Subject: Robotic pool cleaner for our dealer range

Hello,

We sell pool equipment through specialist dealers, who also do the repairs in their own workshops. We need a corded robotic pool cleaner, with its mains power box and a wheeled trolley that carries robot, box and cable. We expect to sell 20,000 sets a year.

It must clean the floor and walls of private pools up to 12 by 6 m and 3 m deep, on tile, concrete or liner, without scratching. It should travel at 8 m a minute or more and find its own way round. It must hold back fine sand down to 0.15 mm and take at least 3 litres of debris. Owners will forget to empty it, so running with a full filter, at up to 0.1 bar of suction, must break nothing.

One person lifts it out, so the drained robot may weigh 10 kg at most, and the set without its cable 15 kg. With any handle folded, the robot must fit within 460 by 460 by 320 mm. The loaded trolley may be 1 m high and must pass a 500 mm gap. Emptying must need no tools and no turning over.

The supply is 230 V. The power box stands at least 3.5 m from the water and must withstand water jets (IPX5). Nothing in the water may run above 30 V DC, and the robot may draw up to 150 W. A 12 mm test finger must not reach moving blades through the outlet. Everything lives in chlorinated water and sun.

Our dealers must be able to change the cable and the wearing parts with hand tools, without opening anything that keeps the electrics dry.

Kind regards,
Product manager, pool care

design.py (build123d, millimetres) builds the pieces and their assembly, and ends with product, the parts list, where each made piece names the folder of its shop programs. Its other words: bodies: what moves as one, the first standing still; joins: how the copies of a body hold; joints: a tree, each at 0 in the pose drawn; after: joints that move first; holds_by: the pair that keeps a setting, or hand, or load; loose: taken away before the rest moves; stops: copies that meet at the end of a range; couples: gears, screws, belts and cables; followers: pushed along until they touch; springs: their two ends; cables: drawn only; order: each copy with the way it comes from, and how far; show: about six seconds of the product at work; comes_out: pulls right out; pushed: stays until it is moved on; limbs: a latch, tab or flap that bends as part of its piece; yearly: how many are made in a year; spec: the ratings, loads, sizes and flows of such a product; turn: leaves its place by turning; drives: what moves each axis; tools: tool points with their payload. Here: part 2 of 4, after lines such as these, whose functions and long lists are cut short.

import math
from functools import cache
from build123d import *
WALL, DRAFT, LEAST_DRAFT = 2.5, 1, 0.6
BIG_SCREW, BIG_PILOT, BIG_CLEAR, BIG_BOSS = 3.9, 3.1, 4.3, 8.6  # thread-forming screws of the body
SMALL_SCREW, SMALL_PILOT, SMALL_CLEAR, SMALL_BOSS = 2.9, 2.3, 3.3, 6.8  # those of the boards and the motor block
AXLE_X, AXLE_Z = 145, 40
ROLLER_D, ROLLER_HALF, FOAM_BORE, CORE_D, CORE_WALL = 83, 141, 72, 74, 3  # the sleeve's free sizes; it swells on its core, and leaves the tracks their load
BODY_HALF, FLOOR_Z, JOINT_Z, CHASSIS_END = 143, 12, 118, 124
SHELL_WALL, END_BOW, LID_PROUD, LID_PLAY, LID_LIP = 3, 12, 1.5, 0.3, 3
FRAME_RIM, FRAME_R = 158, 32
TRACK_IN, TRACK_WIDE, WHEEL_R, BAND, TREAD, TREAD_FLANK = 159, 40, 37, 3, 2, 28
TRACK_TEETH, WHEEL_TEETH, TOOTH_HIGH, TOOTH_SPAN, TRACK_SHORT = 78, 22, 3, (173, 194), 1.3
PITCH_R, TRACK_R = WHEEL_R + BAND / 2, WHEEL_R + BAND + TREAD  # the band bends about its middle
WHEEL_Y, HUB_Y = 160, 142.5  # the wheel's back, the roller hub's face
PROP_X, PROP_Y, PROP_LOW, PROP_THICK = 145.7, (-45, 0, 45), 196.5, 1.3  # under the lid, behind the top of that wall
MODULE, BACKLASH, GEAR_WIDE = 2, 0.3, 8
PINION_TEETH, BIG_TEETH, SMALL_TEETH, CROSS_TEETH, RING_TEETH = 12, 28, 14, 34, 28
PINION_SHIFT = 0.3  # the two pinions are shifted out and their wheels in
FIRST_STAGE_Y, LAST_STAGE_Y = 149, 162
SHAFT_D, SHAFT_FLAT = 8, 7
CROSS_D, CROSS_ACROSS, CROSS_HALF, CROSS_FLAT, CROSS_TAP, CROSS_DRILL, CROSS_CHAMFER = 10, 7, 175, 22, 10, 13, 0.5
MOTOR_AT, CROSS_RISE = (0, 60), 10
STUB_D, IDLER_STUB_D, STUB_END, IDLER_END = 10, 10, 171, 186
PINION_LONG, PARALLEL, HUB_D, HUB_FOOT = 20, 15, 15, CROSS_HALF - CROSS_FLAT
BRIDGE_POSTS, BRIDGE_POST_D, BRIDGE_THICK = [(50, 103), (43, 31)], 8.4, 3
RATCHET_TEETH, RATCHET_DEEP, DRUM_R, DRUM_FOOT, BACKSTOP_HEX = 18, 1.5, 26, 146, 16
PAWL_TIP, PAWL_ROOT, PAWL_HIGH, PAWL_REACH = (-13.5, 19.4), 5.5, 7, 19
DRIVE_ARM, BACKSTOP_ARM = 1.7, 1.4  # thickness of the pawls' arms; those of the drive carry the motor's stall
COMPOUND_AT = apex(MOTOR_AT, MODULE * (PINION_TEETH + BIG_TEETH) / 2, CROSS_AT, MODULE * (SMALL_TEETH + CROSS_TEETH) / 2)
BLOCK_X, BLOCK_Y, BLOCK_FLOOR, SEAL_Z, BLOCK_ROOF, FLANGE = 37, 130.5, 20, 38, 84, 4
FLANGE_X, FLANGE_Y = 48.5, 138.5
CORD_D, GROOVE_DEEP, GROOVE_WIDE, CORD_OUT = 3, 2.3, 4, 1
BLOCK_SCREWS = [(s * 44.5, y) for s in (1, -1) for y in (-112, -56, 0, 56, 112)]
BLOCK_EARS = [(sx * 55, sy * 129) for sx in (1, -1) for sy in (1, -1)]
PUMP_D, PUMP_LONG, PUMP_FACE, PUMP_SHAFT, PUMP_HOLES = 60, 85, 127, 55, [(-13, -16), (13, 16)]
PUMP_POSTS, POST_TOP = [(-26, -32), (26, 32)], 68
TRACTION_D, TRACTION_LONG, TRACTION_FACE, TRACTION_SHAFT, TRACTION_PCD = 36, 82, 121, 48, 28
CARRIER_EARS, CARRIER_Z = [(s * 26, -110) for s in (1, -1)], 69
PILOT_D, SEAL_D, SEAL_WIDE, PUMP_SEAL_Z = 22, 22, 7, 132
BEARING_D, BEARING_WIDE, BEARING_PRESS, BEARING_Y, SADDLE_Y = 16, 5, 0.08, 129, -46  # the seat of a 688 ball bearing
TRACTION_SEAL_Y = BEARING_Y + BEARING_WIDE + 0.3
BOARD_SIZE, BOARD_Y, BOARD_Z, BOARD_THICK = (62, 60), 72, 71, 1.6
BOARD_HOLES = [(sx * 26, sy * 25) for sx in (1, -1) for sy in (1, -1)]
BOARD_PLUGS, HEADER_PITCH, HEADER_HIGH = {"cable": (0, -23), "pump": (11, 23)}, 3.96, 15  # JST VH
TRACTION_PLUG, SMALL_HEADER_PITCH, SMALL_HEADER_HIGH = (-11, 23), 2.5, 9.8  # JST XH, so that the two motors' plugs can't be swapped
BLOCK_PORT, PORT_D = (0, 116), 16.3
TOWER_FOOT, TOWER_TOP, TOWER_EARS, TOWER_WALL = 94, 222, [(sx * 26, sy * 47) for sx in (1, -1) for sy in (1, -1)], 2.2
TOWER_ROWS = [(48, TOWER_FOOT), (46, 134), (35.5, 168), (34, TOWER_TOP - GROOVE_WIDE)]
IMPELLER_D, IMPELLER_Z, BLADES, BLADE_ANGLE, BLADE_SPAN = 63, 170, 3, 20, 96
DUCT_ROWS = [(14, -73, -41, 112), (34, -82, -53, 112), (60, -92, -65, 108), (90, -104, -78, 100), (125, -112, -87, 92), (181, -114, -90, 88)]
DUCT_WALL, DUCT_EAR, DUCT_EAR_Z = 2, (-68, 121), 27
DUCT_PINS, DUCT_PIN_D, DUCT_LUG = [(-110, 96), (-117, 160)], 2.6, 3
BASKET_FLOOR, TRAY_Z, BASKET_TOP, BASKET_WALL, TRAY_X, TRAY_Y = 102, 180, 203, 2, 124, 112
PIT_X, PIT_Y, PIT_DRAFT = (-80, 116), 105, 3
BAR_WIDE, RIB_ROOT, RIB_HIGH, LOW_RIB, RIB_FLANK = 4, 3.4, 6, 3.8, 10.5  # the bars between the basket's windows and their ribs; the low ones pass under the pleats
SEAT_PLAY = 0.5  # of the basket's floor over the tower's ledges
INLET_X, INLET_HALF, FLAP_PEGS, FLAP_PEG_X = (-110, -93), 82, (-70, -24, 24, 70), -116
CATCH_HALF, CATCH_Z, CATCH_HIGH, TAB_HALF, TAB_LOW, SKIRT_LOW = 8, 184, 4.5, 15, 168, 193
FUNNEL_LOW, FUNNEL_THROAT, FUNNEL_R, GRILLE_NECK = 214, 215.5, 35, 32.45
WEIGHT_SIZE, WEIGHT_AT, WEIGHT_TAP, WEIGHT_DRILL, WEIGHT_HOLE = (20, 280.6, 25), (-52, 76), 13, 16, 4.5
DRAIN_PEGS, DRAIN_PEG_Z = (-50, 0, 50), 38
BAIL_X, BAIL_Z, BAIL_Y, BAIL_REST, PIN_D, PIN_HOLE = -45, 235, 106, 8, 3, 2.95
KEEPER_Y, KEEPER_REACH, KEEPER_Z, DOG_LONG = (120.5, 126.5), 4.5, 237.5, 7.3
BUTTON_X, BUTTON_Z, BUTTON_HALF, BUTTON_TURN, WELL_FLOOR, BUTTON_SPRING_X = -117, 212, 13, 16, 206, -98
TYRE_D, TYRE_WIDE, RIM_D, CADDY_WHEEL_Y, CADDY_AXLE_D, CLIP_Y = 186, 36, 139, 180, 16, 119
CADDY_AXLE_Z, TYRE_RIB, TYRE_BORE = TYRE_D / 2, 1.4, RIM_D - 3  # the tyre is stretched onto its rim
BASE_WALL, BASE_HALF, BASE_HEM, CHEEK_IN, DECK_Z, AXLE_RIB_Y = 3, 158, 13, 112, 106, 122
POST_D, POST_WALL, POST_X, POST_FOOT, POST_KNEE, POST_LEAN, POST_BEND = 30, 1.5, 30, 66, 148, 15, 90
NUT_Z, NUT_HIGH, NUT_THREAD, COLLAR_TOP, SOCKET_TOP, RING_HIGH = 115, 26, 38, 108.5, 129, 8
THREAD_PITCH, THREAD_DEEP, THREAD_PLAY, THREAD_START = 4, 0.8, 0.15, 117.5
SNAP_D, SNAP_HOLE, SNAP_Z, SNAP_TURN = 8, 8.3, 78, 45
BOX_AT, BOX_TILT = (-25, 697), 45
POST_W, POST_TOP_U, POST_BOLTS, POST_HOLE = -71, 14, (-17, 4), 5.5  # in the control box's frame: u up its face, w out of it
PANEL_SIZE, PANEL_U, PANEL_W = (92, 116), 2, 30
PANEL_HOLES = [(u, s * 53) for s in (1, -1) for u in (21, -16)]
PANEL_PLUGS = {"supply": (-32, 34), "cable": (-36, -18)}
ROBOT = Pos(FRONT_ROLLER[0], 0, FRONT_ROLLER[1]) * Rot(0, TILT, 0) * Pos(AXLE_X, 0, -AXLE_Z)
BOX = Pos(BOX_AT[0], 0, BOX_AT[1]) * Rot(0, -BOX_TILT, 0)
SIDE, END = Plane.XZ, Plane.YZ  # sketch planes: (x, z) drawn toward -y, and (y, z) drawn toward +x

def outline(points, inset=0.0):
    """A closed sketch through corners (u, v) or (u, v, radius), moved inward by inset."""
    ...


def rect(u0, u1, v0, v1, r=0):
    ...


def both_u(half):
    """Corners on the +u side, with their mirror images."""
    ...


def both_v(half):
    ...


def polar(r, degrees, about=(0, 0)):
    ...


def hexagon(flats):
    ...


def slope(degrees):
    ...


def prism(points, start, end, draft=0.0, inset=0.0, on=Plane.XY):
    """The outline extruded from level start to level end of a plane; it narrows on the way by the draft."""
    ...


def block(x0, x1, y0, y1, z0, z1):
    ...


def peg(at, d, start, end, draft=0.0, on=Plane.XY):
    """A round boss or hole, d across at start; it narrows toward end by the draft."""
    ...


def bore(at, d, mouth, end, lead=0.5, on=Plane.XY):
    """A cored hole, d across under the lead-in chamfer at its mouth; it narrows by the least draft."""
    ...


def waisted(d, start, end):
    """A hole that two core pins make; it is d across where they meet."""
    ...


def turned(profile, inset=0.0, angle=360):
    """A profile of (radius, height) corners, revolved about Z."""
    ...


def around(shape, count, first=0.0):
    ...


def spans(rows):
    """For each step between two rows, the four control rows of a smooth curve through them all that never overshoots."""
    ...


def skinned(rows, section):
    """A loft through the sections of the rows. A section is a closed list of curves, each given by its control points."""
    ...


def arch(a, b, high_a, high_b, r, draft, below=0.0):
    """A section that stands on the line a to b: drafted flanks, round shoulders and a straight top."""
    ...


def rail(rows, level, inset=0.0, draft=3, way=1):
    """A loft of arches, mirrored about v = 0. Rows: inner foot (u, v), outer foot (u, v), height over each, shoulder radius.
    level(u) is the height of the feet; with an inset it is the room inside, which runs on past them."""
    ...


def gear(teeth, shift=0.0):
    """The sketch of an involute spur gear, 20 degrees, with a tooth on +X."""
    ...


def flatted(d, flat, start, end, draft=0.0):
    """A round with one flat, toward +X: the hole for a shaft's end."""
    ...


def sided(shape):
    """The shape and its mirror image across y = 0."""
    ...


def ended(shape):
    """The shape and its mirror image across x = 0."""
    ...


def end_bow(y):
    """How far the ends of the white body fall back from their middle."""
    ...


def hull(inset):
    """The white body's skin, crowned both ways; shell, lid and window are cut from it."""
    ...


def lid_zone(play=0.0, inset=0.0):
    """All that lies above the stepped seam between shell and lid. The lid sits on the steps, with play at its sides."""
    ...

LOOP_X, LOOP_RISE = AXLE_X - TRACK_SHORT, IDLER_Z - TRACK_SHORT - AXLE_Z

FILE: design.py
def make_roller_core():
    with BuildPart() as core:
        with BuildSketch():
            Circle(CORE_D / 2)
            Circle(CORE_D / 2 - CORE_WALL, mode=Mode.SUBTRACT)
        extrude(amount=HUB_Y - WALL, both=True)
    return core.part


def make_foam_sleeve():
    with BuildPart() as sleeve:
        with BuildSketch():
            Circle(ROLLER_D / 2)
            Circle(FOAM_BORE / 2, mode=Mode.SUBTRACT)  # stretched on damp
        extrude(amount=ROLLER_HALF, both=True)
    return sleeve.part


def make_idler():
    """Runs on the tips of the track's teeth."""
    rim, back, face, web = WHEEL_R - TOOTH_HIGH, LAST_STAGE_Y + 4, TRACK_IN + TRACK_WIDE - 1, IDLER_END - 2.8
    with BuildPart() as idler:
        add(turned([(0, back), (8.2, back), (8.4, web), (rim - 2.3, web), (rim - 2.1, back + 5), (rim - 0.15, back + 5), (rim + 0.1, face - 2.5), (WHEEL_R - 0.3, face - 2.5),
                    (WHEEL_R - 0.3, face), (rim - 2, face), (rim - 2.3, web + WALL), (0, web + WALL)]))
        add(around(prism(rect(7.5, rim - 1, -0.9, 0.9), web + 1, back + 6, LEAST_DRAFT), 6))
        add(bore((0, 0), IDLER_STUB_D + 0.3, back, face), mode=Mode.SUBTRACT)
    return idler.part


# ---------------------------------------------------------------- Gears
def make_pinion():
    with BuildPart() as pinion:
        extrude(gear(PINION_TEETH, PINION_SHIFT), GEAR_WIDE, dir=(0, 0, 1))
        add(peg((0, 0), 14, GEAR_WIDE - 1, PINION_LONG + 0.2, LEAST_DRAFT))
        add(waisted(SHAFT_D + 0.02, 0, PINION_LONG + 0.2) & block(-9, SHAFT_FLAT - SHAFT_D / 2 + 0.01, -9, 9, 0, PINION_LONG + 1), mode=Mode.SUBTRACT)
        add(turned([(6.4, 0), (8, 0), (7.8, GEAR_WIDE - 3), (6.6, GEAR_WIDE - 3)]), mode=Mode.SUBTRACT)
    return pinion.part


def make_compound_gear():
    step = LAST_STAGE_Y - FIRST_STAGE_Y - 1
    with BuildPart() as compound:
        extrude(gear(BIG_TEETH, -PINION_SHIFT), GEAR_WIDE, dir=(0, 0, 1))
        add([peg((0, 0), 34, GEAR_WIDE - 1, step, DRAFT), peg((0, 0), 15, step, STUB_END - FIRST_STAGE_Y - 0.3, DRAFT)])
        extrude(Plane.XY.offset(step) * gear(SMALL_TEETH, PINION_SHIFT), GEAR_WIDE, dir=(0, 0, 1))
        add(turned([(7.2, 0), (22.4, 0), (22.2, GEAR_WIDE - 2.8), (14.4, GEAR_WIDE - 2.8), (14.3, step - 2.5), (9.6, step - 2.5),
                    (9.4, step + GEAR_WIDE - 2.5), (7.6, step + GEAR_WIDE - 2.5)]), mode=Mode.SUBTRACT)
        add(bore((0, 0), STUB_D + 0.3, 0, STUB_END - FIRST_STAGE_Y), mode=Mode.SUBTRACT)
    return compound.part


def make_gear_bridge():
    """Holds the outer end of the compound gear's stub, and keeps the gear on it."""
    top = STUB_END + BRIDGE_THICK
    with BuildPart() as bridge:
        with BuildSketch(Plane.XY.offset(STUB_END)):
            with Locations(*BRIDGE_POSTS):
                Circle(BRIDGE_POST_D / 2 + WALL)
            with Locations(COMPOUND_AT):
                Circle(STUB_D)
            make_hull()
        extrude(amount=BRIDGE_THICK)
        add([peg(at, BRIDGE_POST_D + 4.6, STUB_END, STUB_END - 3, DRAFT) for at in BRIDGE_POSTS])
        add([*[peg(at, BRIDGE_POST_D + 0.2, STUB_END, STUB_END - 3, -LEAST_DRAFT) for at in BRIDGE_POSTS], *[peg(at, BIG_CLEAR, STUB_END, top) for at in BRIDGE_POSTS],
             peg(COMPOUND_AT, STUB_D - 0.28, STUB_END, top)], mode=Mode.SUBTRACT)
    return bridge.part


def cross_bore(start, end):
    """Fits the two flats of the cross shaft. It is parallel in the middle, and has draft toward both mouths."""
    section, middle = rect(-CROSS_ACROSS / 2, CROSS_ACROSS / 2, -9, 9), (start + end) / 2
    mouths = [prism(section, middle + s * PARALLEL / 2, level, -LEAST_DRAFT, -0.02) for s, level in ((-1, start), (1, end))]
    return waisted(CROSS_D + 0.04, start, end) & prism(section, start, end, inset=-0.02).fuse(*mouths)


def make_cross_gear():
    foot, end = HUB_FOOT - LAST_STAGE_Y, CROSS_HALF + 0.2 - LAST_STAGE_Y
    with BuildPart() as wheel:
        extrude(gear(CROSS_TEETH, -PINION_SHIFT), GEAR_WIDE, dir=(0, 0, 1))
        add(turned([(7, WALL), (28, WALL), (28.2, GEAR_WIDE), (7, GEAR_WIDE)]), mode=Mode.SUBTRACT)
        add([peg((0, 0), HUB_D, 1, level, LEAST_DRAFT) for level in (foot, end)])
        add(around(prism(rect(7, 29, -0.9, 0.9), 1, GEAR_WIDE - 1, DRAFT), 6))
        add(cross_bore(foot, end), mode=Mode.SUBTRACT)
    return wheel.part


# Steering: the far gear is loose on the cross shaft, over two pawl wheels. The one on the shaft drives it forward, and the robot runs straight.
# In reverse that one slips and the one on the frame holds the gear: the far track and the front roller stand, and the robot swings round until the gyroscope ends the turn.
DRUM_END = HUB_FOOT + PAWL_HIGH + 0.2


def ratchet_outline():
    """Saw teeth that face the pawls' tips."""
    x, y = PAWL_TIP
    corners = [Vector(x - 0.03, y + 0.03), Vector(x - 0.03, y - RATCHET_DEEP)]
    return [tuple(corner.rotate(Axis.Z, 360 * k / RATCHET_TEETH))[:2] for k in range(RATCHET_TEETH) for corner in corners]


def make_ratchet_gear():
    foot, floor, end = DRUM_FOOT - LAST_STAGE_Y, DRUM_END - LAST_STAGE_Y, CROSS_HALF - LAST_STAGE_Y
    with BuildPart() as wheel:
        extrude(gear(CROSS_TEETH, -PINION_SHIFT), GEAR_WIDE, dir=(0, 0, 1))
        add(peg((0, 0), 2 * DRUM_R + 0.3, 0, foot, LEAST_DRAFT))
        add(turned([(0, floor + WALL), (DRUM_R - 2, floor + WALL), (DRUM_R, WALL), (28, WALL), (28.2, GEAR_WIDE), (0, GEAR_WIDE)]), mode=Mode.SUBTRACT)
        add(peg((0, 0), HUB_D + 5.4, 0, end, LEAST_DRAFT))
        add(around(prism(rect(9.5, 29, -0.8, 0.8), 0, GEAR_WIDE - 1, DRAFT), 6))
        add([prism(ratchet_outline(), floor, foot, -LEAST_DRAFT), bore((0, 0), HUB_D + 0.15, floor, end)], mode=Mode.SUBTRACT)
    return wheel.part


def pawl_wings(thick):
    """A plate with two springy arms, which push counterclockwise along their length."""
    x, y = PAWL_TIP
    half = [(-7, 11), (PAWL_ROOT, y - 4.5), (PAWL_ROOT, y), (10, y), (PAWL_REACH, 8), (PAWL_REACH, 4)]
    root, arm = rect(PAWL_ROOT, PAWL_ROOT + 3.2, y - 7, y), rect(x, PAWL_ROOT + 1, y - thick, y)
    return [prism([*half, *[(-u, -v) for u, v in half]], 0, 2.8), *around(prism(root, 0, PAWL_HIGH, LEAST_DRAFT), 2), *around(prism(arm, 0, PAWL_HIGH - 0.4, LEAST_DRAFT), 2)]


def make_drive_pawl():
    """Keyed to the cross shaft; the ratchet gear runs on its sleeve."""
    with BuildPart() as pawl:
        add([*pawl_wings(DRIVE_ARM), peg((0, 0), HUB_D, 0, CROSS_FLAT + 0.2, LEAST_DRAFT)])
        add(cross_bore(0, CROSS_FLAT + 0.2), mode=Mode.SUBTRACT)
    return pawl.part


def make_backstop_pawl():
    """Keyed to the hexagon on the far side frame."""
    with BuildPart() as pawl:
        add([*pawl_wings(BACKSTOP_ARM), peg((0, 0), BACKSTOP_HEX + 6, 0, PAWL_HIGH, LEAST_DRAFT)])
        add(prism(hexagon(BACKSTOP_HEX + 0.06), 0, PAWL_HIGH, LEAST_DRAFT), mode=Mode.SUBTRACT)
    return pawl.part


def make_cross_shaft():
    with BuildPart() as shaft:
        Cylinder(CROSS_D / 2, 2 * CROSS_HALF)
        chamfer(shaft.edges().filter_by(GeomType.CIRCLE), CROSS_CHAMFER)
        for way in (1, -1):
            add(ended(block(CROSS_ACROSS / 2, CROSS_D, -6, 6, way * (CROSS_HALF - CROSS_FLAT), way * CROSS_HALF)), mode=Mode.SUBTRACT)
            add([peg((0, 0), 4, way * CROSS_HALF, way * (CROSS_HALF - CROSS_TAP)), peg((0, 0), 3.3, way * CROSS_HALF, way * (CROSS_HALF - CROSS_DRILL))], mode=Mode.SUBTRACT)
    return shaft.part


# ---------------------------------------------------------------- Motor block
BLOCK_PLAN = rect(-BLOCK_X, BLOCK_X, -BLOCK_Y, BLOCK_Y, 12)
FLANGE_PLAN = rect(-FLANGE_X, FLANGE_X, -FLANGE_Y, FLANGE_Y, 14)
DOME_R, DOME_TOP, SEAL_TOP = PUMP_D / 2 + 0.2 + WALL, PUMP_FACE + 3, PUMP_SEAL_Z + 2 * SEAL_WIDE + 0.5
CEILING = BLOCK_ROOF - WALL


def saddle(root, end):
    """A rib of housing or cover that holds the traction motor's tail."""
    return prism(rect(-20, 20, SADDLE_Y - 0.8, SADDLE_Y + 0.8), end, root, -LEAST_DRAFT) - peg(MOTOR_AT, TRACTION_D - 0.14, -SADDLE_Y - 5, -SADDLE_Y + 5, on=SIDE)


def make_motor_housing():
    """Open at the bottom; the pump motor stands in its dome, and both shafts leave through lip seals.
    One bore takes the traction shaft's seal and the ball bearing behind it, which carries the pinion's force."""
    mouth = TRACTION_SEAL_Y + SEAL_WIDE + 0.5
    with BuildPart() as housing:
        add(prism(BLOCK_PLAN, SEAL_Z, BLOCK_ROOF, LEAST_DRAFT))
        add([prism(FLANGE_PLAN, SEAL_Z, SEAL_Z + FLANGE, 2), *[prism(rect(x - math.copysign(12, x), x + math.copysign(5, x), y - 6, y + 6, 4), SEAL_Z, SEAL_Z + 3) for x, y in BLOCK_EARS]])
        add(turned([(0, CEILING), (DOME_R + 0.8, CEILING), (DOME_R, DOME_TOP, 5), (SEAL_D / 2 + 3.2, DOME_TOP), (SEAL_D / 2 + 3, SEAL_TOP), (0, SEAL_TOP)]))
        add(peg(MOTOR_AT, BEARING_D + 6.4, BLOCK_Y - 2, mouth, DRAFT, SIDE))
        add([*[peg(at, SMALL_BOSS, SEAL_Z + 1, SEAL_Z + 13, LEAST_DRAFT) for at in BLOCK_SCREWS], *[peg(at, SMALL_BOSS + 0.4, BLOCK_ROOF - 1, TOWER_FOOT, DRAFT) for at in TOWER_EARS]])
        add([prism(BLOCK_PLAN, SEAL_Z, CEILING, LEAST_DRAFT, WALL),
             turned([(0, CEILING - 1), (PUMP_D / 2 + 1, CEILING - 1), (PUMP_D / 2 + 0.2, PUMP_FACE, 1), (PILOT_D / 2 + 0.1, PUMP_FACE), (PILOT_D / 2 + 0.1, PUMP_FACE + 2.7), (0, PUMP_FACE + 2.7)])],
            mode=Mode.SUBTRACT)
        inner = [*[(at, POST_TOP) for at in PUMP_POSTS], *[(at, CARRIER_Z) for at in CARRIER_EARS], *[((x, BOARD_Y + y), BOARD_Z) for x, y in BOARD_HOLES]]
        add([saddle(CEILING + 1, MOTOR_AT[1] + 8), *[peg(at, SMALL_BOSS, CEILING + 1, low, LEAST_DRAFT) for at, low in inner]])
        add([*[bore(at, SMALL_PILOT, low, CEILING) for at, low in inner], *[bore(at, SMALL_PILOT, SEAL_Z, SEAL_Z + 11.5) for at in BLOCK_SCREWS],
             *[bore(at, SMALL_PILOT, TOWER_FOOT, BLOCK_ROOF) for at in TOWER_EARS], *[peg(at, BIG_CLEAR, SEAL_Z, SEAL_Z + 5) for at in BLOCK_EARS],
             bore((0, 0), SEAL_D, SEAL_TOP, PUMP_SEAL_Z), peg((0, 0), SHAFT_D + 3, PUMP_FACE, SEAL_TOP), peg(BLOCK_PORT, PORT_D, CEILING - 1, BLOCK_ROOF + 2),
             peg(MOTOR_AT, BEARING_D - BEARING_PRESS, mouth, BEARING_Y, on=SIDE), peg(MOTOR_AT, BEARING_D + 1, mouth, mouth - 0.6, 45, SIDE),
             peg(MOTOR_AT, BEARING_D - 3, BLOCK_Y - 4.5, BLOCK_Y, on=SIDE)], mode=Mode.SUBTRACT)
    return housing.part


def make_motor_cover():
    with BuildPart() as cover:
        add(prism(FLANGE_PLAN, SEAL_Z, SEAL_Z - FLANGE - 0.3, 2))
        add(prism(BLOCK_PLAN, SEAL_Z - 1, BLOCK_FLOOR, 3))
        add(prism(BLOCK_PLAN, SEAL_Z, BLOCK_FLOOR + WALL, 3, WALL), mode=Mode.SUBTRACT)
        add(prism(BLOCK_PLAN, SEAL_Z, SEAL_Z - GROOVE_DEEP, inset=-CORD_OUT - GROOVE_WIDE / 2) - prism(BLOCK_PLAN, SEAL_Z, SEAL_Z - 3, inset=GROOVE_WIDE / 2 - CORD_OUT), mode=Mode.SUBTRACT)
        add([peg(at, SMALL_CLEAR, SEAL_Z, SEAL_Z - 6) for at in BLOCK_SCREWS], mode=Mode.SUBTRACT)
        add(saddle(BLOCK_FLOOR + 1, MOTOR_AT[1] - 10))
    return cover.part


PUMP_BACK = PUMP_FACE - PUMP_LONG


def make_pump_carrier():
    """A bar across the pump motor's back, with two hollow posts that reach the bosses under the housing's roof."""
    (x, y), low = PUMP_POSTS[1], PUMP_BACK - 3
    with BuildPart() as carrier:
        add(Rot(0, 0, math.degrees(math.atan2(y, x))) * prism(rect(-math.hypot(x, y) - 6, math.hypot(x, y) + 6, -8, 8, 7), low, PUMP_BACK))
        add([peg(at, 11, low + 1, POST_TOP, DRAFT) for at in PUMP_POSTS])
        add([*[peg(at, 7.4, low, POST_TOP - WALL, DRAFT) for at in PUMP_POSTS], *[peg(at, SMALL_CLEAR, low, POST_TOP) for at in PUMP_POSTS],
             *[peg(at, 4.3, low, PUMP_BACK) for at in PUMP_HOLES]], mode=Mode.SUBTRACT)
    return carrier.part


def traction_holes():
    return [polar(TRACTION_PCD / 2, 45 + 90 * k, MOTOR_AT) for k in range(4)]


def make_traction_carrier():
    with BuildPart() as carrier:
        add(prism(both_u([(21, MOTOR_AT[1] - 19, 8), (31, CARRIER_Z - 5), (31, CARRIER_Z), (19, CARRIER_Z), (13, MOTOR_AT[1] + 17, 5)]), TRACTION_FACE, TRACTION_FACE + 3, on=SIDE))
        add([prism(rect(x - 4.7, x + 4.7, CARRIER_Z - 3, CARRIER_Z), TRACTION_FACE + 3, -y - 5, LEAST_DRAFT, -(TRACTION_FACE + 3 + y) * slope(LEAST_DRAFT), SIDE) for x, y in CARRIER_EARS])
        add([peg(MOTOR_AT, PILOT_D + 0.15, TRACTION_FACE - 1, TRACTION_FACE + 4, on=SIDE), *[peg(at, SMALL_CLEAR, TRACTION_FACE - 1, TRACTION_FACE + 4, on=SIDE) for at in traction_holes()],
             *[peg(at, SMALL_CLEAR, CARRIER_Z + 1, CARRIER_Z - 4) for at in CARRIER_EARS]], mode=Mode.SUBTRACT)
    return carrier.part


def header_pins(plugs):
    """The cable's headers have three pins, the others two."""
    return [(x + HEADER_PITCH * k, y) for name, (x, y) in plugs.items() for k in ((-1, 0, 1) if name == "cable" else (-0.5, 0.5))]


def make_motor_board():
    with BuildPart() as board:
        with BuildSketch():
            RectangleRounded(*BOARD_SIZE, 2)
            with Locations(*BOARD_HOLES):
                Circle(1.6, mode=Mode.SUBTRACT)
            with Locations(*header_pins(BOARD_PLUGS)):
                Circle(0.85, mode=Mode.SUBTRACT)
            with Locations(TRACTION_PLUG), GridLocations(SMALL_HEADER_PITCH, 0, 2, 1):
                Circle(0.5, mode=Mode.SUBTRACT)
        extrude(amount=BOARD_THICK)
    return board.part


def make_panel_board():
    with BuildPart() as board:
        with BuildSketch():
            with Locations((PANEL_U, 0)):
                RectangleRounded(*PANEL_SIZE, 12)
            with Locations(*PANEL_HOLES):
                Circle(1.6, mode=Mode.SUBTRACT)
            with Locations(*header_pins(PANEL_PLUGS)):
                Circle(0.85, mode=Mode.SUBTRACT)
        extrude(amount=BOARD_THICK)
    return board.part


# ---------------------------------------------------------------- Pump and water path
IMPELLER_HUB, IMPELLER_TOP = 14, PUMP_FACE + PUMP_SHAFT + 3


def blade_plane():
    """The middle plane of the first blade, which lies along +X."""
    return Plane((0, 0, IMPELLER_Z + 6)).rotated((BLADE_ANGLE, 0, 0))


def make_impeller():
    r = IMPELLER_D / 2
    sector = prism([(0, 0), polar(r + 14, -BLADE_SPAN / 2), (r + 14, 0), polar(r + 14, BLADE_SPAN / 2)], IMPELLER_Z - 20, IMPELLER_Z + 30)
    with BuildPart() as impeller:
        add(turned([(0, IMPELLER_Z), (IMPELLER_HUB / 2 - 0.1, IMPELLER_Z), (IMPELLER_HUB / 2, IMPELLER_Z + 6), (IMPELLER_HUB / 2 - 0.15, IMPELLER_TOP, 1), (0, IMPELLER_TOP)]))
        add(around(prism(rect(0, 60, -60, 60), -1.1, 1.1, on=blade_plane()) & sector & peg((0, 0), IMPELLER_D, IMPELLER_Z - 20, IMPELLER_Z + 30), BLADES))
        add([flatted(SHAFT_D + 0.02, SHAFT_FLAT + 0.02, PUMP_FACE + PUMP_SHAFT, IMPELLER_Z, -LEAST_DRAFT), peg((0, 0), 4.3, IMPELLER_Z, IMPELLER_TOP)], mode=Mode.SUBTRACT)
    return impeller.part


def tower_body(inset):
    (r0, z0), (r1, z1), (r2, z2), (r3, z3) = TOWER_ROWS
    return turned([(0, z0 - inset), (r0 - inset, z0 - inset), (r1 - inset, z1, 60), (r2 - inset, z2, 60), (r3 - inset, z3 + inset), (0, z3 + inset)])


def tower_slots():
    slot = prism(both_u([(7.5, TOWER_FOOT - 1), (6, TOWER_FOOT + 34, 3)]), 38, 52, on=END)
    return [slot.rotate(Axis.Z, a + b) for a in (0, 180) for b in (-39, -13, 13, 39, 90)]


def make_pump_tower():
    """It stands on four feet with gussets, whose ledges carry the basket's floor when the pump draws it down."""
    tip, ledge = math.hypot(*TOWER_EARS[0]) + 5, BASKET_FLOOR - SEAT_PLAY
    gusset = prism([(44, TOWER_FOOT), (tip - 1, TOWER_FOOT), (tip - 1.2, ledge), (51.5, ledge), (46, TOWER_FOOT + 26), (44, TOWER_FOOT + 26)], -7, 7, on=SIDE)
    foot = [prism(rect(44, tip, -6.2, 6.2, 2), TOWER_FOOT, TOWER_FOOT + WALL), *sided(gusset & prism(rect(40, tip, 3.8, 6), TOWER_FOOT, TOWER_FOOT + 30, LEAST_DRAFT))]
    with BuildPart() as tower:
        add(tower_body(0))
        add([part.rotate(Axis.Z, math.degrees(math.atan2(y, x))) for x, y in TOWER_EARS for part in foot])
        add(tower_body(TOWER_WALL), mode=Mode.SUBTRACT)
        add([*tower_slots(), *[peg(at, SMALL_CLEAR, TOWER_FOOT, TOWER_FOOT + 3) for at in TOWER_EARS]], mode=Mode.SUBTRACT)
    return tower.part


def make_outlet_grille():
    """Radial vanes that straighten the jet and keep fingers from the impeller. Its neck and the tower's top make the outlet seal's groove."""
    (r, low), top = TOWER_ROWS[-1], TOWER_TOP + WALL
    seat = r - TOWER_WALL
    with BuildPart() as grille:
        add(turned([(seat - 1.8, top), (r + 0.4, top, 1), (r + 0.4, TOWER_TOP), (GRILLE_NECK + 0.03, TOWER_TOP), (GRILLE_NECK - 0.03, low), (seat, low),
                    (seat - 0.15, low - 5), (seat - 1.6, low - 5)]))
        add(turned([(0, top), (7, top, 1), (6.5, TOWER_TOP - 8), (4.6, TOWER_TOP - 8), (4.4, top - 2), (0, top - 2)]))
        add(around(prism(rect(5.5, seat - 0.8, -0.8, 0.8), top - 0.5, TOWER_TOP - 7.5, DRAFT), 16))
    return grille.part


def duct_body(inset):
    """The +y half of the duct as a solid; with an inset, its passage."""
    def section(row):
        z, x0, x1, half = row
        curves = arch(Vector(x0 + inset * 1.1, z), Vector(x1 - inset * 1.1, z), half - inset, half - inset, 5 - inset, LEAST_DRAFT, inset)
        return [[Vector(p.X, p.Z, p.Y) for p in curve] for curve in curves]

    past = {0: -inset, len(DUCT_ROWS) - 1: inset}
    return skinned([(z + past.get(k, 0), *rest) for k, (z, *rest) in enumerate(DUCT_ROWS)], section)


@cache
def duct_half():
    x, y = DUCT_EAR
    with BuildPart() as duct:
        add(duct_body(0))
        add(prism(rect(-130, -30, FLOOR_Z + WALL, TRAY_Z), 0, -120, LEAST_DRAFT, on=SIDE), mode=Mode.INTERSECT)
        add(prism(rect(x - 4.8, x + 4.8, DUCT_EAR_Z, DUCT_EAR_Z + WALL), 11 - y, -y - 5, LEAST_DRAFT, -11 * slope(LEAST_DRAFT), SIDE))
        add([prism(rect(u - 3.2, u + 6, z - 3.2, z + 3.2, 2), 0, -DUCT_LUG, DRAFT, on=SIDE) for u, z in DUCT_PINS])
        add([duct_body(DUCT_WALL), prism([(x - 2.1, y - 2.1, 2), (x + 2.1, y - 2.1, 2), (x + 2.4, y + 6), (x - 2.4, y + 6)], DUCT_EAR_Z - 1, DUCT_EAR_Z + 4)], mode=Mode.SUBTRACT)
    return duct.part


def make_duct_right():
    """Two pins locate the other half for welding."""
    with BuildPart() as duct:
        add(duct_half())
        add([peg(at, DUCT_PIN_D, -1, DUCT_LUG - 0.5, 2, SIDE) for at in DUCT_PINS])
    return duct.part


def make_duct_left():
    with BuildPart() as duct:
        add(duct_half())
        mirror(about=Plane.XZ, mode=Mode.REPLACE)
        add([peg(at, DUCT_PIN_D + 0.2, 0, DUCT_LUG, 2, SIDE) for at in DUCT_PINS], mode=Mode.SUBTRACT)
    return duct.part


INLET_FLAP, INLET_THICK = rect(FLAP_PEG_X - 4.5, INLET_X[1] + 4, -INLET_HALF - 4, INLET_HALF + 4, 3), 1
DRAIN_FLAP, DRAIN_THICK, FLAP_HOLE = rect(-63, 63, 5, 31, 3), 1.5, 3.6


def make_inlet_flap():
    with BuildPart() as flap:
        add(prism(INLET_FLAP, 0, INLET_THICK))
        add([peg((FLAP_PEG_X, y), FLAP_HOLE, 0, INLET_THICK) for y in FLAP_PEGS], mode=Mode.SUBTRACT)
    return flap.part


def make_drain_flap():
    """Sucked shut by the pump; it lets the water out when the robot is lifted."""
    with BuildPart() as flap:
        add(prism(DRAIN_FLAP, 0, DRAIN_THICK))
        add([peg((y, DRAIN_PEG_Z - FLOOR_Z), FLAP_HOLE, 0, DRAIN_THICK) for y in DRAIN_PEGS], mode=Mode.SUBTRACT)
    return flap.part


# ---------------------------------------------------------------- Canister
PIT = rect(*PIT_X, -PIT_Y, PIT_Y, 10)
TRAY = rect(-TRAY_X, TRAY_X, -TRAY_Y, TRAY_Y, 10)
CHIMNEY = [(54, BASKET_FLOOR), (51, 138), (41, 172), (39.4, 220)]
LIP_BORE, LIP_THICK = 74.8, 0.8  # of the soft ring on the chimney's rim; the lid's funnel is wider
MESH_SIDE, MESH_END, MESH_HIGH, MESH_THICK = 170, 182, 66, 0.3
PLEATS, PLEAT_PITCH, PLEAT_DEEP, PLEAT_FOLD, PLEAT_STRIP = 30, 5.8, 6.5, 0.7, 0.6
MESH_FLOORS = [(61, 107, -92, 92), (-68, 55, 60, 94), (-68, 55, -94, -60)]
MESH_Z, REAR_BAR_Y = (BASKET_FLOOR + TRAY_Z) / 2, 30
SIDE_BARS = [sum(PIT_X) / 2 + k * (MESH_SIDE - BAR_WIDE) / 4 for k in (-1, 0, 1)]


def mesh_walls():
    """The outer faces of the pit's four walls, each as a plane about its middle, with the width of its mesh."""
    lean, middle = (TRAY_Z - MESH_Z) * slope(PIT_DRAFT), sum(PIT_X) / 2
    spots = [((PIT_X[1] - lean, 0), 90, MESH_END), ((PIT_X[0] + lean, 0), -90, MESH_END), ((middle, PIT_Y - lean), 180, MESH_SIDE), ((middle, lean - PIT_Y), 0, MESH_SIDE)]
    return [(Pos(*at, MESH_Z) * Rot(0, 0, turn) * Rot(90 + PIT_DRAFT, 0, 0), wide) for at, turn, wide in spots]


def chimney_body(inset):
    return turned([(0, CHIMNEY[0][1] - 1), *[(r + inset, z - (k == 0), 40 * (0 < k < 3)) for k, (r, z) in enumerate(CHIMNEY)], (0, CHIMNEY[-1][1])])


def basket_rooms():
    return [prism(PIT, TRAY_Z + 3, BASKET_FLOOR + BASKET_WALL, PIT_DRAFT, BASKET_WALL - 3 * slope(PIT_DRAFT)), prism(TRAY, BASKET_TOP, TRAY_Z + BASKET_WALL, DRAFT, BASKET_WALL)]


def bar_rib(start, end, high=RIB_HIGH):
    """Stands along Y on a bar between two windows."""
    return prism(rect(-RIB_ROOT / 2, RIB_ROOT / 2, start, end), -0.3, high, RIB_FLANK)

def basket_ribs():
    """They bear the suction on a clogged filter, each on the side away from the mesh. At the rear they end over the apron's shelf and its middle screw."""
    (rear, _), (front, _), *sides = mesh_walls()
    floor, pitch = BASKET_FLOOR + BASKET_WALL, (MESH_END - BAR_WIDE) / 4
    feet = [(rear, -1, JOINT_Z), (rear, 0, JOINT_Z + 4), (rear, 1, JOINT_Z), *[(front, k, floor + 4) for k in (-1, 0, 1)]]
    ends = [place * Pos(k * pitch, 0) * bar_rib(foot - MESH_Z, TRAY_Z + 1.8 - MESH_Z) for place, k, foot in feet]
    upright = bar_rib(BASKET_FLOOR + 0.5 - MESH_Z, TRAY_Z + 1 - MESH_Z)
    walls = [place * Pos(x - SIDE_BARS[1], 0, -BASKET_WALL) * Rot(0, 180, 0) * upright for place, _ in sides for x in SIDE_BARS]
    floors = [*[Pos(x, 0, floor) * bar_rib(REAR_BAR_Y - 2, PIT_Y - 4.5) for x in SIDE_BARS], Pos(0, REAR_BAR_Y, floor) * Rot(0, 0, -90) * bar_rib(REAR_BAR_Y, PIT_X[1] - 4.5, LOW_RIB)]
    return [*ends, *walls, *[half for rib in floors for half in sided(rib)]]


def make_basket():
    """A frame for the mesh, with a chimney round the pump tower and a tray that takes the water from the duct."""
    with BuildPart() as basket:
        add([prism(PIT, TRAY_Z, BASKET_FLOOR, PIT_DRAFT), prism(TRAY, BASKET_TOP, TRAY_Z, DRAFT)])
        add(basket_rooms(), mode=Mode.SUBTRACT)
        add(chimney_body(BASKET_WALL) & block(-60, 60, -60, 60, BASKET_FLOOR + 1, CHIMNEY[-1][1] - 0.5))
        add(basket_ribs())
        add(chimney_body(0), mode=Mode.SUBTRACT)
        half = BAR_WIDE / 2
        for place, wide in mesh_walls():
            pane = (wide - BAR_WIDE) / 4
            add([place * Rot(-PIT_DRAFT, 0, 0) * prism(rect(k * pane + half, (k + 1) * pane - half, 4 - MESH_HIGH / 2, MESH_HIGH / 2 - 4, 3), -5, 3) for k in range(-2, 2)], mode=Mode.SUBTRACT)
        for x0, x1, y0, y1 in MESH_FLOORS:
            xs, ys = [x0 + 1, *SIDE_BARS[:2], x1 - 1], [y0 + 1, -REAR_BAR_Y, REAR_BAR_Y, y1 - 1]  # the bars lie under the ribs
            cut = [rect(x0 + 3, x1 - 3, ys[k] + half, ys[k + 1] - half, 3) if y1 - y0 > 100 else rect(xs[k] + half, xs[k + 1] - half, y0 + 3, y1 - 3, 3) for k in range(3)]
            add([prism(pane, BASKET_FLOOR - 1, BASKET_FLOOR + 3) for pane in cut], mode=Mode.SUBTRACT)
        add(prism(rect(*INLET_X, -INLET_HALF, INLET_HALF, 3), TRAY_Z - 1, TRAY_Z + 3), mode=Mode.SUBTRACT)
        barb = [(TRAY_Y + out, CATCH_Z + up) for out, up in ((-1, 0), (1.4, 0), (1.4, 0.8), (-0.5, CATCH_HIGH), (-1, CATCH_HIGH))]
        add(sided(prism(barb, -CATCH_HALF, CATCH_HALF, on=END)))
        add([peg((FLAP_PEG_X, y), 4, TRAY_Z + 1, TRAY_Z + 6) for y in FLAP_PEGS])
    return basket.part


def make_chimney_ring():
    """Its soft lip bears on the lid's funnel, so that no sand passes between funnel and chimney."""
    return ring(2 * (CHIMNEY[-1][0] + BASKET_WALL), LIP_BORE, LIP_THICK)


def mesh(wide, high):
    with BuildPart() as cloth:
        with BuildSketch():
            RectangleRounded(wide, high, 2)
        extrude(amount=MESH_THICK)
    return cloth.part


def make_side_mesh():
    return mesh(MESH_SIDE, MESH_HIGH)


def make_end_mesh():
    """A pleated panel that lies inside an end wall."""
    folds = [((k - PLEATS) * PLEAT_PITCH / 2, PLEAT_DEEP * (k % 2)) for k in range(2 * PLEATS + 1)]
    back = [(-MESH_END / 2, 0), *folds, (MESH_END / 2, 0)]
    with BuildPart() as panel:
        add(prism([*back, *[(u, v + PLEAT_FOLD) for u, v in back[::-1]]], -MESH_HIGH / 2, MESH_HIGH / 2, on=SIDE))
        add(sided(block(folds[0][0], folds[-1][0], MESH_HIGH / 2 - PLEAT_STRIP, MESH_HIGH / 2, 0, PLEAT_DEEP + 1)))
    return panel.part


def make_floor_mesh():
    return mesh(MESH_FLOORS[0][1] - MESH_FLOORS[0][0], MESH_FLOORS[0][3] - MESH_FLOORS[0][2])


def make_corner_mesh():
    return mesh(MESH_FLOORS[1][1] - MESH_FLOORS[1][0], MESH_FLOORS[1][3] - MESH_FLOORS[1][2])


WINDOW = both_v([(52, 62, 8), (84, 94, 12), (120, 86, 10), (126, 0, 400)])
WELL = rect(BUTTON_X - 9, BUTTON_X + 33.5, -BUTTON_HALF - 0.9, BUTTON_HALF + 0.9, 2)
LID_IN = SHELL_WALL - 0.2 - LID_PROUD
BAIL_EARS = (BAIL_Y - 12, BAIL_Y + 5.4)
SEAT_STEP, BUTTON_PIN, BAIL_PIN = 17, 40, 30


def catch_window(reach):
    return block(-CATCH_HALF - 0.3, CATCH_HALF + 0.3, TRAY_Y, reach, CATCH_Z - 0.1, CATCH_Z + CATCH_HIGH)


def lid_prop(y):
    """A web from the skirt to the lid's end. Its nose lies behind the shell's lip, so that the suction can't draw the seam open."""
    x, root, over = PROP_X - end_bow(y), TRAY_X + 1.2, BASKET_TOP + 0.8
    web = prism([(root, PROP_LOW), (x - 2, PROP_LOW), (x - 0.1, PROP_LOW + 3.5), (x, over), (160, over), (160, 230), (root, 230)], -y - 2, -y + 2, on=SIDE)
    return web & prism(rect(120, 165, y - PROP_THICK / 2, y + PROP_THICK / 2), PROP_LOW - 1, 231, -LEAST_DRAFT) & hull(0)


def make_lid():
    with BuildPart() as lid:
        add(hull(-LID_PROUD) - hull(LID_IN))
        add(lid_zone(LID_PLAY), mode=Mode.INTERSECT)
        skin = hull(0)
        # A skirt sits on the basket's rim, so that all water passes the mesh
        inside = [prism(TRAY, BASKET_TOP + 0.05, TAB_LOW, -LEAST_DRAFT, -0.25), prism(TRAY, BASKET_TOP, 245, LEAST_DRAFT, 0.6)]
        # At each side it runs on as a slit tab that hooks the basket; two fingertips pull the tabs outward, and the basket comes off for emptying
        hem = [(TAB_HALF - 1, TAB_LOW, 5), (TAB_HALF, BASKET_TOP - 0.3), (TAB_HALF + 2, BASKET_TOP - 0.3), (TAB_HALF + 3, SKIRT_LOW), (130, SKIRT_LOW), (130, 245)]
        add((prism(TRAY, TAB_LOW, 244, -LEAST_DRAFT, -1.85) - inside) & prism(both_u(hem), -120, 120, on=SIDE) & skin)
        add([half for y in PROP_Y for half in ended(lid_prop(y))])
        add(sided(catch_window(TRAY_Y + 4)), mode=Mode.SUBTRACT)
        add(sided(peg((0, 56), 3, 225, 245)), mode=Mode.SUBTRACT)  # they let the air out of the crown
        # Funnel over the outlet, and the well of the release button
        add(turned([(0, FUNNEL_LOW), (37.6, FUNNEL_LOW), (38, TOWER_TOP + 4), (52, 240), (0, 240)]) & skin)
        add(prism(WELL, 230, WELL_FLOOR - 2, LEAST_DRAFT, -2.4) & skin)
        add([turned([(0, FUNNEL_LOW), (FUNNEL_R + 0.9, FUNNEL_LOW), (FUNNEL_R, FUNNEL_THROAT), (FUNNEL_R + 0.4, TOWER_TOP + 5), (51, 243), (0, 243)]),
             prism(WELL, 230, WELL_FLOOR, LEAST_DRAFT, -0.2), prism(WINDOW, 200, 245, -DRAFT, 4), prism(WINDOW, 200, 245, inset=-0.3) - hull(-0.15)], mode=Mode.SUBTRACT)
        add(peg((BUTTON_SPRING_X, 0), 5.6, WELL_FLOOR - 1, WELL_FLOOR + 3, 3))
        # Ears for the canister handle's pins
        ear = [(BAIL_X - 6.5, 222), (BAIL_X + 6.5, 222), (BAIL_X + 4.2, BAIL_Z + 4, 3.8), (BAIL_X - 4.2, BAIL_Z + 4, 3.8)]
        add([half for y in BAIL_EARS for half in sided((prism(ear, y, y + 3, on=SIDE) & prism(rect(-60, -30, -y - 3, -y), 222, 245, LEAST_DRAFT)) - skin)])
        pad = [(BAIL_X + 3.5, 226), (BAIL_X + 9, 226), (BAIL_X + 9, BAIL_Z - 3.65), (BAIL_X + 3.5, BAIL_Z - 4.5)]  # its heels stop on these
        add(sided(prism(pad, BAIL_Y - 3.6, BAIL_Y + 4.6, on=SIDE) - skin))
        add([peg((BAIL_X, BAIL_Z), PIN_HOLE, way * 90, way * 118, on=SIDE) for way in (1, -1)], mode=Mode.SUBTRACT)
        # Each end of the button's pin lies in a slot that is open upward and one that is open downward; they mould with no side core
        add(sided(prism(rect(BUTTON_X - 3.8, BUTTON_X + 3.8, BUTTON_HALF + 2, BUTTON_PIN / 2), 230, BUTTON_Z - 3, LEAST_DRAFT) & skin))
        slots = [prism(rect(BUTTON_X - PIN_HOLE / 2, BUTTON_X + PIN_HOLE / 2, SEAT_STEP, y), BUTTON_Z, z, -LEAST_DRAFT) for y, z in ((BUTTON_HALF, 245), (BUTTON_PIN, WELL_FLOOR))]
        add([*[half for slot in slots for half in sided(slot)], peg((BUTTON_X, BUTTON_Z), PIN_HOLE, -BUTTON_PIN, BUTTON_PIN, on=SIDE)], mode=Mode.SUBTRACT)
    return lid.part


def make_window():
    with BuildPart() as window:
        add(hull(-LID_PROUD - 0.6) - hull(-0.3))
        add(prism(WINDOW, 200, 245), mode=Mode.INTERSECT)
    return window.part


BAIL_LONG = 90
BAIL_PLACE = Pos(BAIL_X, 0, BAIL_Z) * Rot(0, -BAIL_REST, 0)


def make_canister_handle():
    """A bail that lies forward on the lid; X from its pivot, backward. Folded, its two dogs lie under the shell's keepers and lock the canister in."""
    outer = both_v([(1, BAIL_Y + 5), (-42, BAIL_Y + 5, 20), (-BAIL_LONG, 48, 25)])
    inner = both_v([(10, BAIL_Y - 4), (-37, BAIL_Y - 4, 14), (13 - BAIL_LONG, 43, 18)])
    with BuildPart() as bail:
        add(prism(outer, -2, 2.3, 4) - prism(inner, -2, 2.3, -4))
        eye = peg((0, 0), 8, 100, 112, on=SIDE) + prism([(-0.5, 3.8), (3.2, 6.2, 1), (4.9, 6.2), (5, 0), (3, -2.4)], 100, 112, on=SIDE)  # its heel stops it upright
        span = rect(-6, 7, -BAIL_Y + 4.15, -BAIL_Y - 5.15)
        add(sided(eye & (prism(span, 0, 7, DRAFT) + prism(span, 0, -5, DRAFT))))
        # Each end forks round the lid's outer ear to a second eye, which carries the dog
        cheek, end = BAIL_EARS[1] + 3.3, KEEPER_Y[1] - 0.5
        add(sided(prism([(-24, BAIL_Y), (-7.5, BAIL_Y), (-7.5, cheek), (0, cheek), (0, cheek + 5), (-14, cheek + 5, 5)], -2, 2.3, 4)))
        dog = prism([(0, 2.3), (DOG_LONG, 1.3, 0.5), (DOG_LONG, -1.5, 1), (0, -2.4)], KEEPER_Y[0] - 1, end + 1, on=SIDE)
        span = rect(-6, 9, -cheek, -end)
        add(sided((peg((0, 0), 8, cheek - 1, end + 1, on=SIDE) + dog) & (prism(span, 0, 7, DRAFT) + prism(span, 0, -5, DRAFT))))
        add(prism(rect(12 - BAIL_LONG, 16.4 - BAIL_LONG, -9, 9), -2, 0))  # the ledge that the button's hook holds down
        add(peg((0, 0), PIN_D + 0.25, -130, 130, on=SIDE), mode=Mode.SUBTRACT)
    return bail.part


def make_release_button():
    """A rocker on a pin; X and Y from its pivot are the robot's x and z. Pressed, it draws its hook off the handle's ledge."""
    side = [(-6.5, WELL_FLOOR - BUTTON_Z), (-3, WELL_FLOOR - BUTTON_Z), (3.6, -2.4, 2), (3.6, 2, 2), (5, 14.4), (26, 14.4), (26, 2.2), (28.6, 1.95), (29, 17.6, 2), (1, 17.6, 1),
            (-2.6, 14.4), (-2.6, 13.2), (1.6, 13.2), (0.5, 4), (-3.6, 2.4, 2)]
    with BuildPart() as button:
        add([prism(side, 0, way * BUTTON_HALF, 0.7) for way in (1, -1)])
        add(peg((BUTTON_SPRING_X - BUTTON_X, 0), 5.6, -15, -11.4, 3, SIDE))
        add([peg((0, 0), PIN_D + 0.2, 0, way * BUTTON_HALF, -0.7) for way in (1, -1)], mode=Mode.SUBTRACT)
    return button.part


def make_trim_weight():
    """Makes up for the air in the motor block and the float handle. It lies ahead of the middle, against the gears behind, so that the robot sinks level."""
    end = WEIGHT_SIZE[1] / 2
    with BuildPart() as weight:
        Box(*WEIGHT_SIZE)
        add([peg((0, 0), d, s * end, s * (end - deep), on=SIDE) for s in (1, -1) for d, deep in ((4, WEIGHT_TAP), (3.3, WEIGHT_DRILL))], mode=Mode.SUBTRACT)
    return weight.part


def make_underside_pin():
    """The three-ribbed insert in the round boss under the motor block."""
    with BuildPart() as pin:
        add(turned([(0, 0), (18, 0), (17.5, -1.6), (4, -2.4), (2.4, -8.5, 1.5), (0, -8.5)]))
        add(around(prism([(2, -1), (16, -1), (15, -3), (2, -4.6)], -0.9, 0.9, on=SIDE), 3, 30))
        add(turned([(0, 0), (4.85, 0), (4.85, WALL - 0.7), (4.4, WALL - 0.2), (0, WALL - 0.2)]))
        add(bore((0, 0), SMALL_PILOT, WALL - 0.2, -6.6), mode=Mode.SUBTRACT)
    return pin.part


# ---------------------------------------------------------------- Caddy
def in_caddy(x, z):
    """Where a point of the robot's side view lies in the caddy's."""
    spot = (ROBOT * Pos(x, 0, z)).position
    return spot.X, spot.Z


HEM = [(-60, 66), (22, 66), (98, BASE_HEM), (420, BASE_HEM)]  # the base's lower edge, seen from the side
TOE_ROWS = [(146, 143, 136, 154, 36, 36, 5), (177, 176, 168, 187, 41, 41, 5), (222, 199, 217, 213, 54, 54, 5), (265, 205, 265, 220, 72, 72, 5),
            (320, 205, 320, 220, 89, 89, 5), (350, 204, 352, 219, 88, 88, 5), (371, 200, 381, 211, 68, 68, 5), (379, 180, 394, 183, 58, 58, 5),
            (381, 110, 396, 110, 52, 52, 5), (381, 0, 396, 0, 50, 50, 5)]
BEAM = [(-44, 0), (-42, 84, 10), (-22, DECK_Z, 36)]


def under_hem(lift=0.0):
    return prism([*[(x, z + lift) for x, z in HEM], (420, -60), (-60, -60)], -300, 300, on=SIDE)


@cache
def base_body(inset):
    """The base as a solid: axle beam, two ramps for the robot's side frames, and a walled toe for its rear roller."""
    ramp, wheel = AXLE_Z - FRAME_R, in_caddy(LOOP_X, AXLE_Z)
    pit = [(296, 24, 8), (388, 24), (388, 0)]
    cheeks = [*BEAM, (64, DECK_Z, 14), (*in_caddy(-103, ramp), 7), (*in_caddy(106, ramp), 7), *pit]
    deck = [(40, 220), (40, DECK_Z + 6), (52, DECK_Z), (120, DECK_Z, 40), (262, 24, 20), (330, 24), (330, 220)]
    shelf = [(130, 0), (130, 43), (280, 43, 20), (300, wheel[1] - TRACK_R, 10), (wheel[0] + 17.5, wheel[1] - TRACK_R, 20), (wheel[0] + 49.5, wheel[1] - 10), (392, 56), (392, 0)]
    middle = [Edge.make_bezier(*[((r[0] + r[2]) / 2, (r[1] + r[3]) / 2) for r in span]) for span in spans(TOE_ROWS)[:7]]  # of the toe's wall
    plan = [(142, 140), *[tuple(curve @ (k / 3))[:2] for curve in middle for k in range(3)], (386.5, 181.5), (388, 140)]
    with BuildPart() as body:
        add(prism(cheeks, -170, 170, inset=inset, on=SIDE) & prism(rect(-70, 400, -BASE_HALF, BASE_HALF), 0, 180, 1.2, inset - 0.2))
        fillet([e for e in body.edges() if abs(e.center().Y) > 140 and e.bounding_box().size.Y < 10 and e.center().Z > 25 and e.center().X < 290], 5 - inset)
        channel = prism(deck, -130, 130, inset=-inset, on=SIDE) & prism(rect(0, 400, -CHEEK_IN, CHEEK_IN), 200, 0, 2, -inset - 3)
        add(channel, mode=Mode.SUBTRACT)
        add(sided(prism(shelf, -235, -145, inset=inset, on=SIDE) & prism(plan, -5, 80) & prism(rect(0, 500, 149, 260), -5, 80, DRAFT, inset)))
        add(rail(TOE_ROWS, lambda u: BASE_HEM - 2, inset, 1.3))
    return body.part


def axle_bosses(inset):
    arc = [(-16, 56), (16, 56), (14, DECK_Z + 1.5, 13), (-14, DECK_Z + 1.5, 13)]
    face = CADDY_WHEEL_Y - TYRE_WIDE / 2 - 0.5 + (CADDY_AXLE_Z - 50) * slope(DRAFT)
    return sided(prism(arc, 148 - inset, 170, inset=inset, on=SIDE) & prism(rect(-30, 30, -face, 0), 50, 120, DRAFT, inset))


def thread_bead(r, way, turns):
    """A coarse right-hand thread as on a bottle: a bead that rises from z = 0 on a wall of radius r, and stands outward (1) or inward (-1)."""
    section = [(r - way * 0.45, -1.5), (r + way * (THREAD_DEEP - 0.15), -0.4), (r + way * THREAD_DEEP, 0), (r + way * (THREAD_DEEP - 0.15), 0.4), (r - way * 0.45, 1.5)]
    return Solid.sweep(Plane.XZ * outline(section), Wire([Edge.make_helix(THREAD_PITCH, THREAD_PITCH * turns, r)]), is_frenet=True)


SNAP_PLACE = Pos(POST_X, 0, SNAP_Z) * Rot(0, 0, SNAP_TURN)


def snap_slots():
    """Open downward in the socket's wall; the post's buttons stand in their round tops."""
    slot = both_u([(SNAP_HOLE / 2 + 0.3, POST_FOOT - 4 - SNAP_Z), (SNAP_HOLE / 2, SNAP_HOLE / 2, SNAP_D / 2)])
    return [SNAP_PLACE * prism(slot, s * 13.5, s * 20, on=END) for s in (1, -1)]


def make_caddy_base():
    axle, root = (0, CADDY_AXLE_Z), NUT_THREAD / 2 - THREAD_DEEP
    with BuildPart() as base:
        add(base_body(0))
        for y in (51, 72, 93, 114):  # treads for the foot
            add(sided(prism([(-35.5, 90), (-24, DECK_Z + 2.5, 36), (36 - abs(y - 80) * 0.3, DECK_Z + 1.6), (40 - abs(y - 80) * 0.3, DECK_Z - 1), (-14, 98)], y - 1.6, y + 1.6, on=SIDE)))
        add(axle_bosses(0))
        add([base_body(BASE_WALL), *axle_bosses(BASE_WALL)], mode=Mode.SUBTRACT)
        # Ribs and feet
        ribs = [rect(-50, 45, s * AXLE_RIB_Y - 1.2, s * AXLE_RIB_Y + 1.2) for s in (1, -1)]
        ribs += [rect(POST_X - 0.9, POST_X + 0.9, -AXLE_RIB_Y, AXLE_RIB_Y), rect(-50, 270, -0.7, 0.7), rect(199.3, 200.7, -157, 157)]
        add([prism(rib, low, 140, -LEAST_DRAFT) & base_body(BASE_WALL / 2) for rib, low in zip(ribs, (72, 72, 70, 18, 30))])
        add(under_hem(), mode=Mode.SUBTRACT)
        add(sided(Pos(362, 120) * turned([(9.5, 22), (12.5, 22), (12, 0), (10, 0)])))
        # The post's socket, threaded for the hand nut
        add(Pos(POST_X, 0) * turned([(0, POST_FOOT - 3), (18, POST_FOOT - 3), (18.6, DECK_Z - 2), (25, DECK_Z - 2), (25, COLLAR_TOP, 1.4), (root, COLLAR_TOP),
                                     (root, SOCKET_TOP), (0, SOCKET_TOP)]) + Pos(POST_X, 0, THREAD_START) * thread_bead(root, 1, 2.5))
        add([peg((POST_X, 0), POST_D + 0.2, POST_FOOT, SOCKET_TOP, -LEAST_DRAFT), *snap_slots(), *sided(peg(axle, CADDY_AXLE_D + 0.3, AXLE_RIB_Y - 3, 170, on=SIDE))], mode=Mode.SUBTRACT)
    return base.part


def wheel_windows(inset, draft):
    ends = TYRE_WIDE / 2, -TYRE_WIDE / 2
    return around(peg((63, 0), 84 - 2 * inset, *ends, draft) & peg((0, 0), RIM_D - 22 - 2 * inset, *ends, draft), 3)


def make_caddy_wheel():
    """Z outward from its middle."""
    rim, half = RIM_D / 2, TYRE_WIDE / 2
    with BuildPart() as wheel:
        add(turned([(0, half - 2), (rim - 13, half - 2), (rim - 10, half - 1), (rim, half - 3, 1.2), (rim + 0.6, 3 - half), (0, 3 - half)]))
        add(wheel_windows(0, DRAFT), mode=Mode.SUBTRACT)
        room = peg((0, 0), 2 * rim - 4.6, -half, half - 5.5, DRAFT) - wheel_windows(-WALL + 0.5, DRAFT)
        add(room, mode=Mode.SUBTRACT)
        add(peg((0, 0), CADDY_AXLE_D + 7.2, half - 4, -half, DRAFT))
        add(around(prism(rect(-rim + 2, -10, -0.9, 0.9), half - 4, -6, LEAST_DRAFT), 3))
        dimple = Pos(-36, 0, half - 1.2) * Rot(0, 90, 0) * turned([(0, -15), (4.5, -9, 8), (4.5, 9, 8), (0, 15)])
        add(around(dimple.translate((0, 0, 2)), 3), mode=Mode.SUBTRACT)
        add([bore((0, 0), CADDY_AXLE_D + 0.6, mouth, -1) for mouth in (half - 2, -half)], mode=Mode.SUBTRACT)
    return wheel.part


def make_tyre():
    r, half = TYRE_D / 2, TYRE_WIDE / 2
    section = [(TYRE_BORE / 2, 3 - half), (RIM_D / 2 + 4, -half, 3), (r - TYRE_RIB, 1.5 - half, 14), (r - TYRE_RIB, half - 1.5, 14), (RIM_D / 2 + 4, half, 3), (TYRE_BORE / 2, half - 3)]
    with BuildPart() as tyre:
        add(turned(section))
        rib = turned(section, -TYRE_RIB, 4.2) - peg((0, 0), TYRE_D - 24, -half - 3, half + 3)
        add(around(rib, 48))
    return tyre.part


HUBCAP_Y = CADDY_WHEEL_Y + TYRE_WIDE / 2 - 1.7


def hubcap_bore():
    return peg((0, 0), 9.4, CLIP_Y - 4, HUBCAP_Y + 0.8, LEAST_DRAFT)


def make_hubcap_axle():
    """Z outward from the caddy's middle."""
    cap, r = HUBCAP_Y, CADDY_AXLE_D / 2
    with BuildPart() as axle:
        add(turned([(0, CLIP_Y - 4), (r - 1, CLIP_Y - 4), (r, CLIP_Y - 3), (r, CLIP_Y), (6, CLIP_Y), (6, CLIP_Y + 1.35), (r, CLIP_Y + 1.35), (r, cap), (20, cap + 0.3), (20, cap + 1.8),
                    (19, cap + 2.4), (11.5, cap + 3.4), (11, cap + 2.6), (10, cap + 3.5), (4, cap + 3.8), (0, cap + 3.8)]))
        add(hubcap_bore(), mode=Mode.SUBTRACT)
    return axle.part


def post_corners():
    """The post's centre line: foot, the bend over the hand nut, the bend under the box, top."""
    top = (BOX * Pos(POST_TOP_U, 0, POST_W)).position
    lean, tilt = slope(POST_LEAN), slope(90 - BOX_TILT)
    z = (POST_X + POST_KNEE * lean - top.X + top.Z * tilt) / (lean + tilt)
    return [Vector(POST_X, 0, POST_FOOT), Vector(POST_X, 0, POST_KNEE), Vector(POST_X - (z - POST_KNEE) * lean, 0, z), top]


def make_post():
    with BuildPart() as post:
        with BuildLine():
            FilletPolyline(*post_corners(), radius=POST_BEND)
        with BuildSketch(Plane((POST_X, 0, POST_FOOT))):
            Circle(POST_D / 2)
            Circle(POST_D / 2 - POST_WALL, mode=Mode.SUBTRACT)
        sweep()
        add([BOX * peg((u, 0), POST_HOLE, POST_W - 20, POST_W + 20) for u in POST_BOLTS], mode=Mode.SUBTRACT)
        add(SNAP_PLACE * peg((0, 0), SNAP_HOLE, -20, 20, on=END), mode=Mode.SUBTRACT)  # for the snap button
    return post.part


def make_hand_nut():
    """Takes the play out of the post; its thread is shallow enough to be stripped from the core."""
    wall = NUT_THREAD / 2 + THREAD_PLAY
    with BuildPart() as nut:
        add(turned([(wall + 0.28, 0), (22.4, 0), (21.8, NUT_HIGH - 9, 4), (18.8, NUT_HIGH, 2), (15.4, NUT_HIGH), (15.6, SOCKET_TOP - NUT_Z + RING_HIGH), (16.4, SOCKET_TOP - NUT_Z + 1),
                    (wall, SOCKET_TOP - NUT_Z + 1)]))
        add(Pos(0, 0, THREAD_START - NUT_Z + THREAD_PITCH / 2 - 1.16) * Rot(0, 0, 180) * thread_bead(wall, -1, 2))
        add(around(prism(rect(20.5, 23.6, -1.9, 1.9, 1.2), 0, NUT_HIGH - 9, 1), 10, 9))
    return nut.part


def make_clamp_ring():
    """A slit cone that the hand nut squeezes onto the post."""
    with BuildPart() as cone:
        add(turned([(POST_D / 2 - 0.1, 0), (16.6, 0), (15.7, RING_HIGH), (POST_D / 2 - 0.1, RING_HIGH)], angle=350))
    return cone.part


# The caddy's handle is a bent ring, drawn with u up, v across and its height toward the toe.
UPRIGHT = Plane((0, 0, 0), x_dir=(0, 0, 1), z_dir=(1, 0, 0))
RING_ROWS = [(614, 8, 596, 8, 19, 15, 8), (616, 36, 598, 45, 21, 17, 8), (628, 55, 616, 73, 20, 23, 8), (655, 60, 653, 82, 17, 26, 7), (695, 61, 695, 83, 14, 22, 6),
             (736, 61, 736, 83, 9, 17, 6), (809, 61, 809, 83, 9, 17, 6), (849, 60, 849, 82, 14, 24, 7), (866, 59, 878, 82, 19, 25, 9),
             (873, 49, 897, 61, 22, 22, 12), (874, 0, 900, 0, 22, 22, 13)]
RING_BACK, RING_KNEE, RING_BEND, RING_LEAN = 94, 829, 20, 44  # x of its upright part, height of its upper bend, half length of both bends, lean of its top
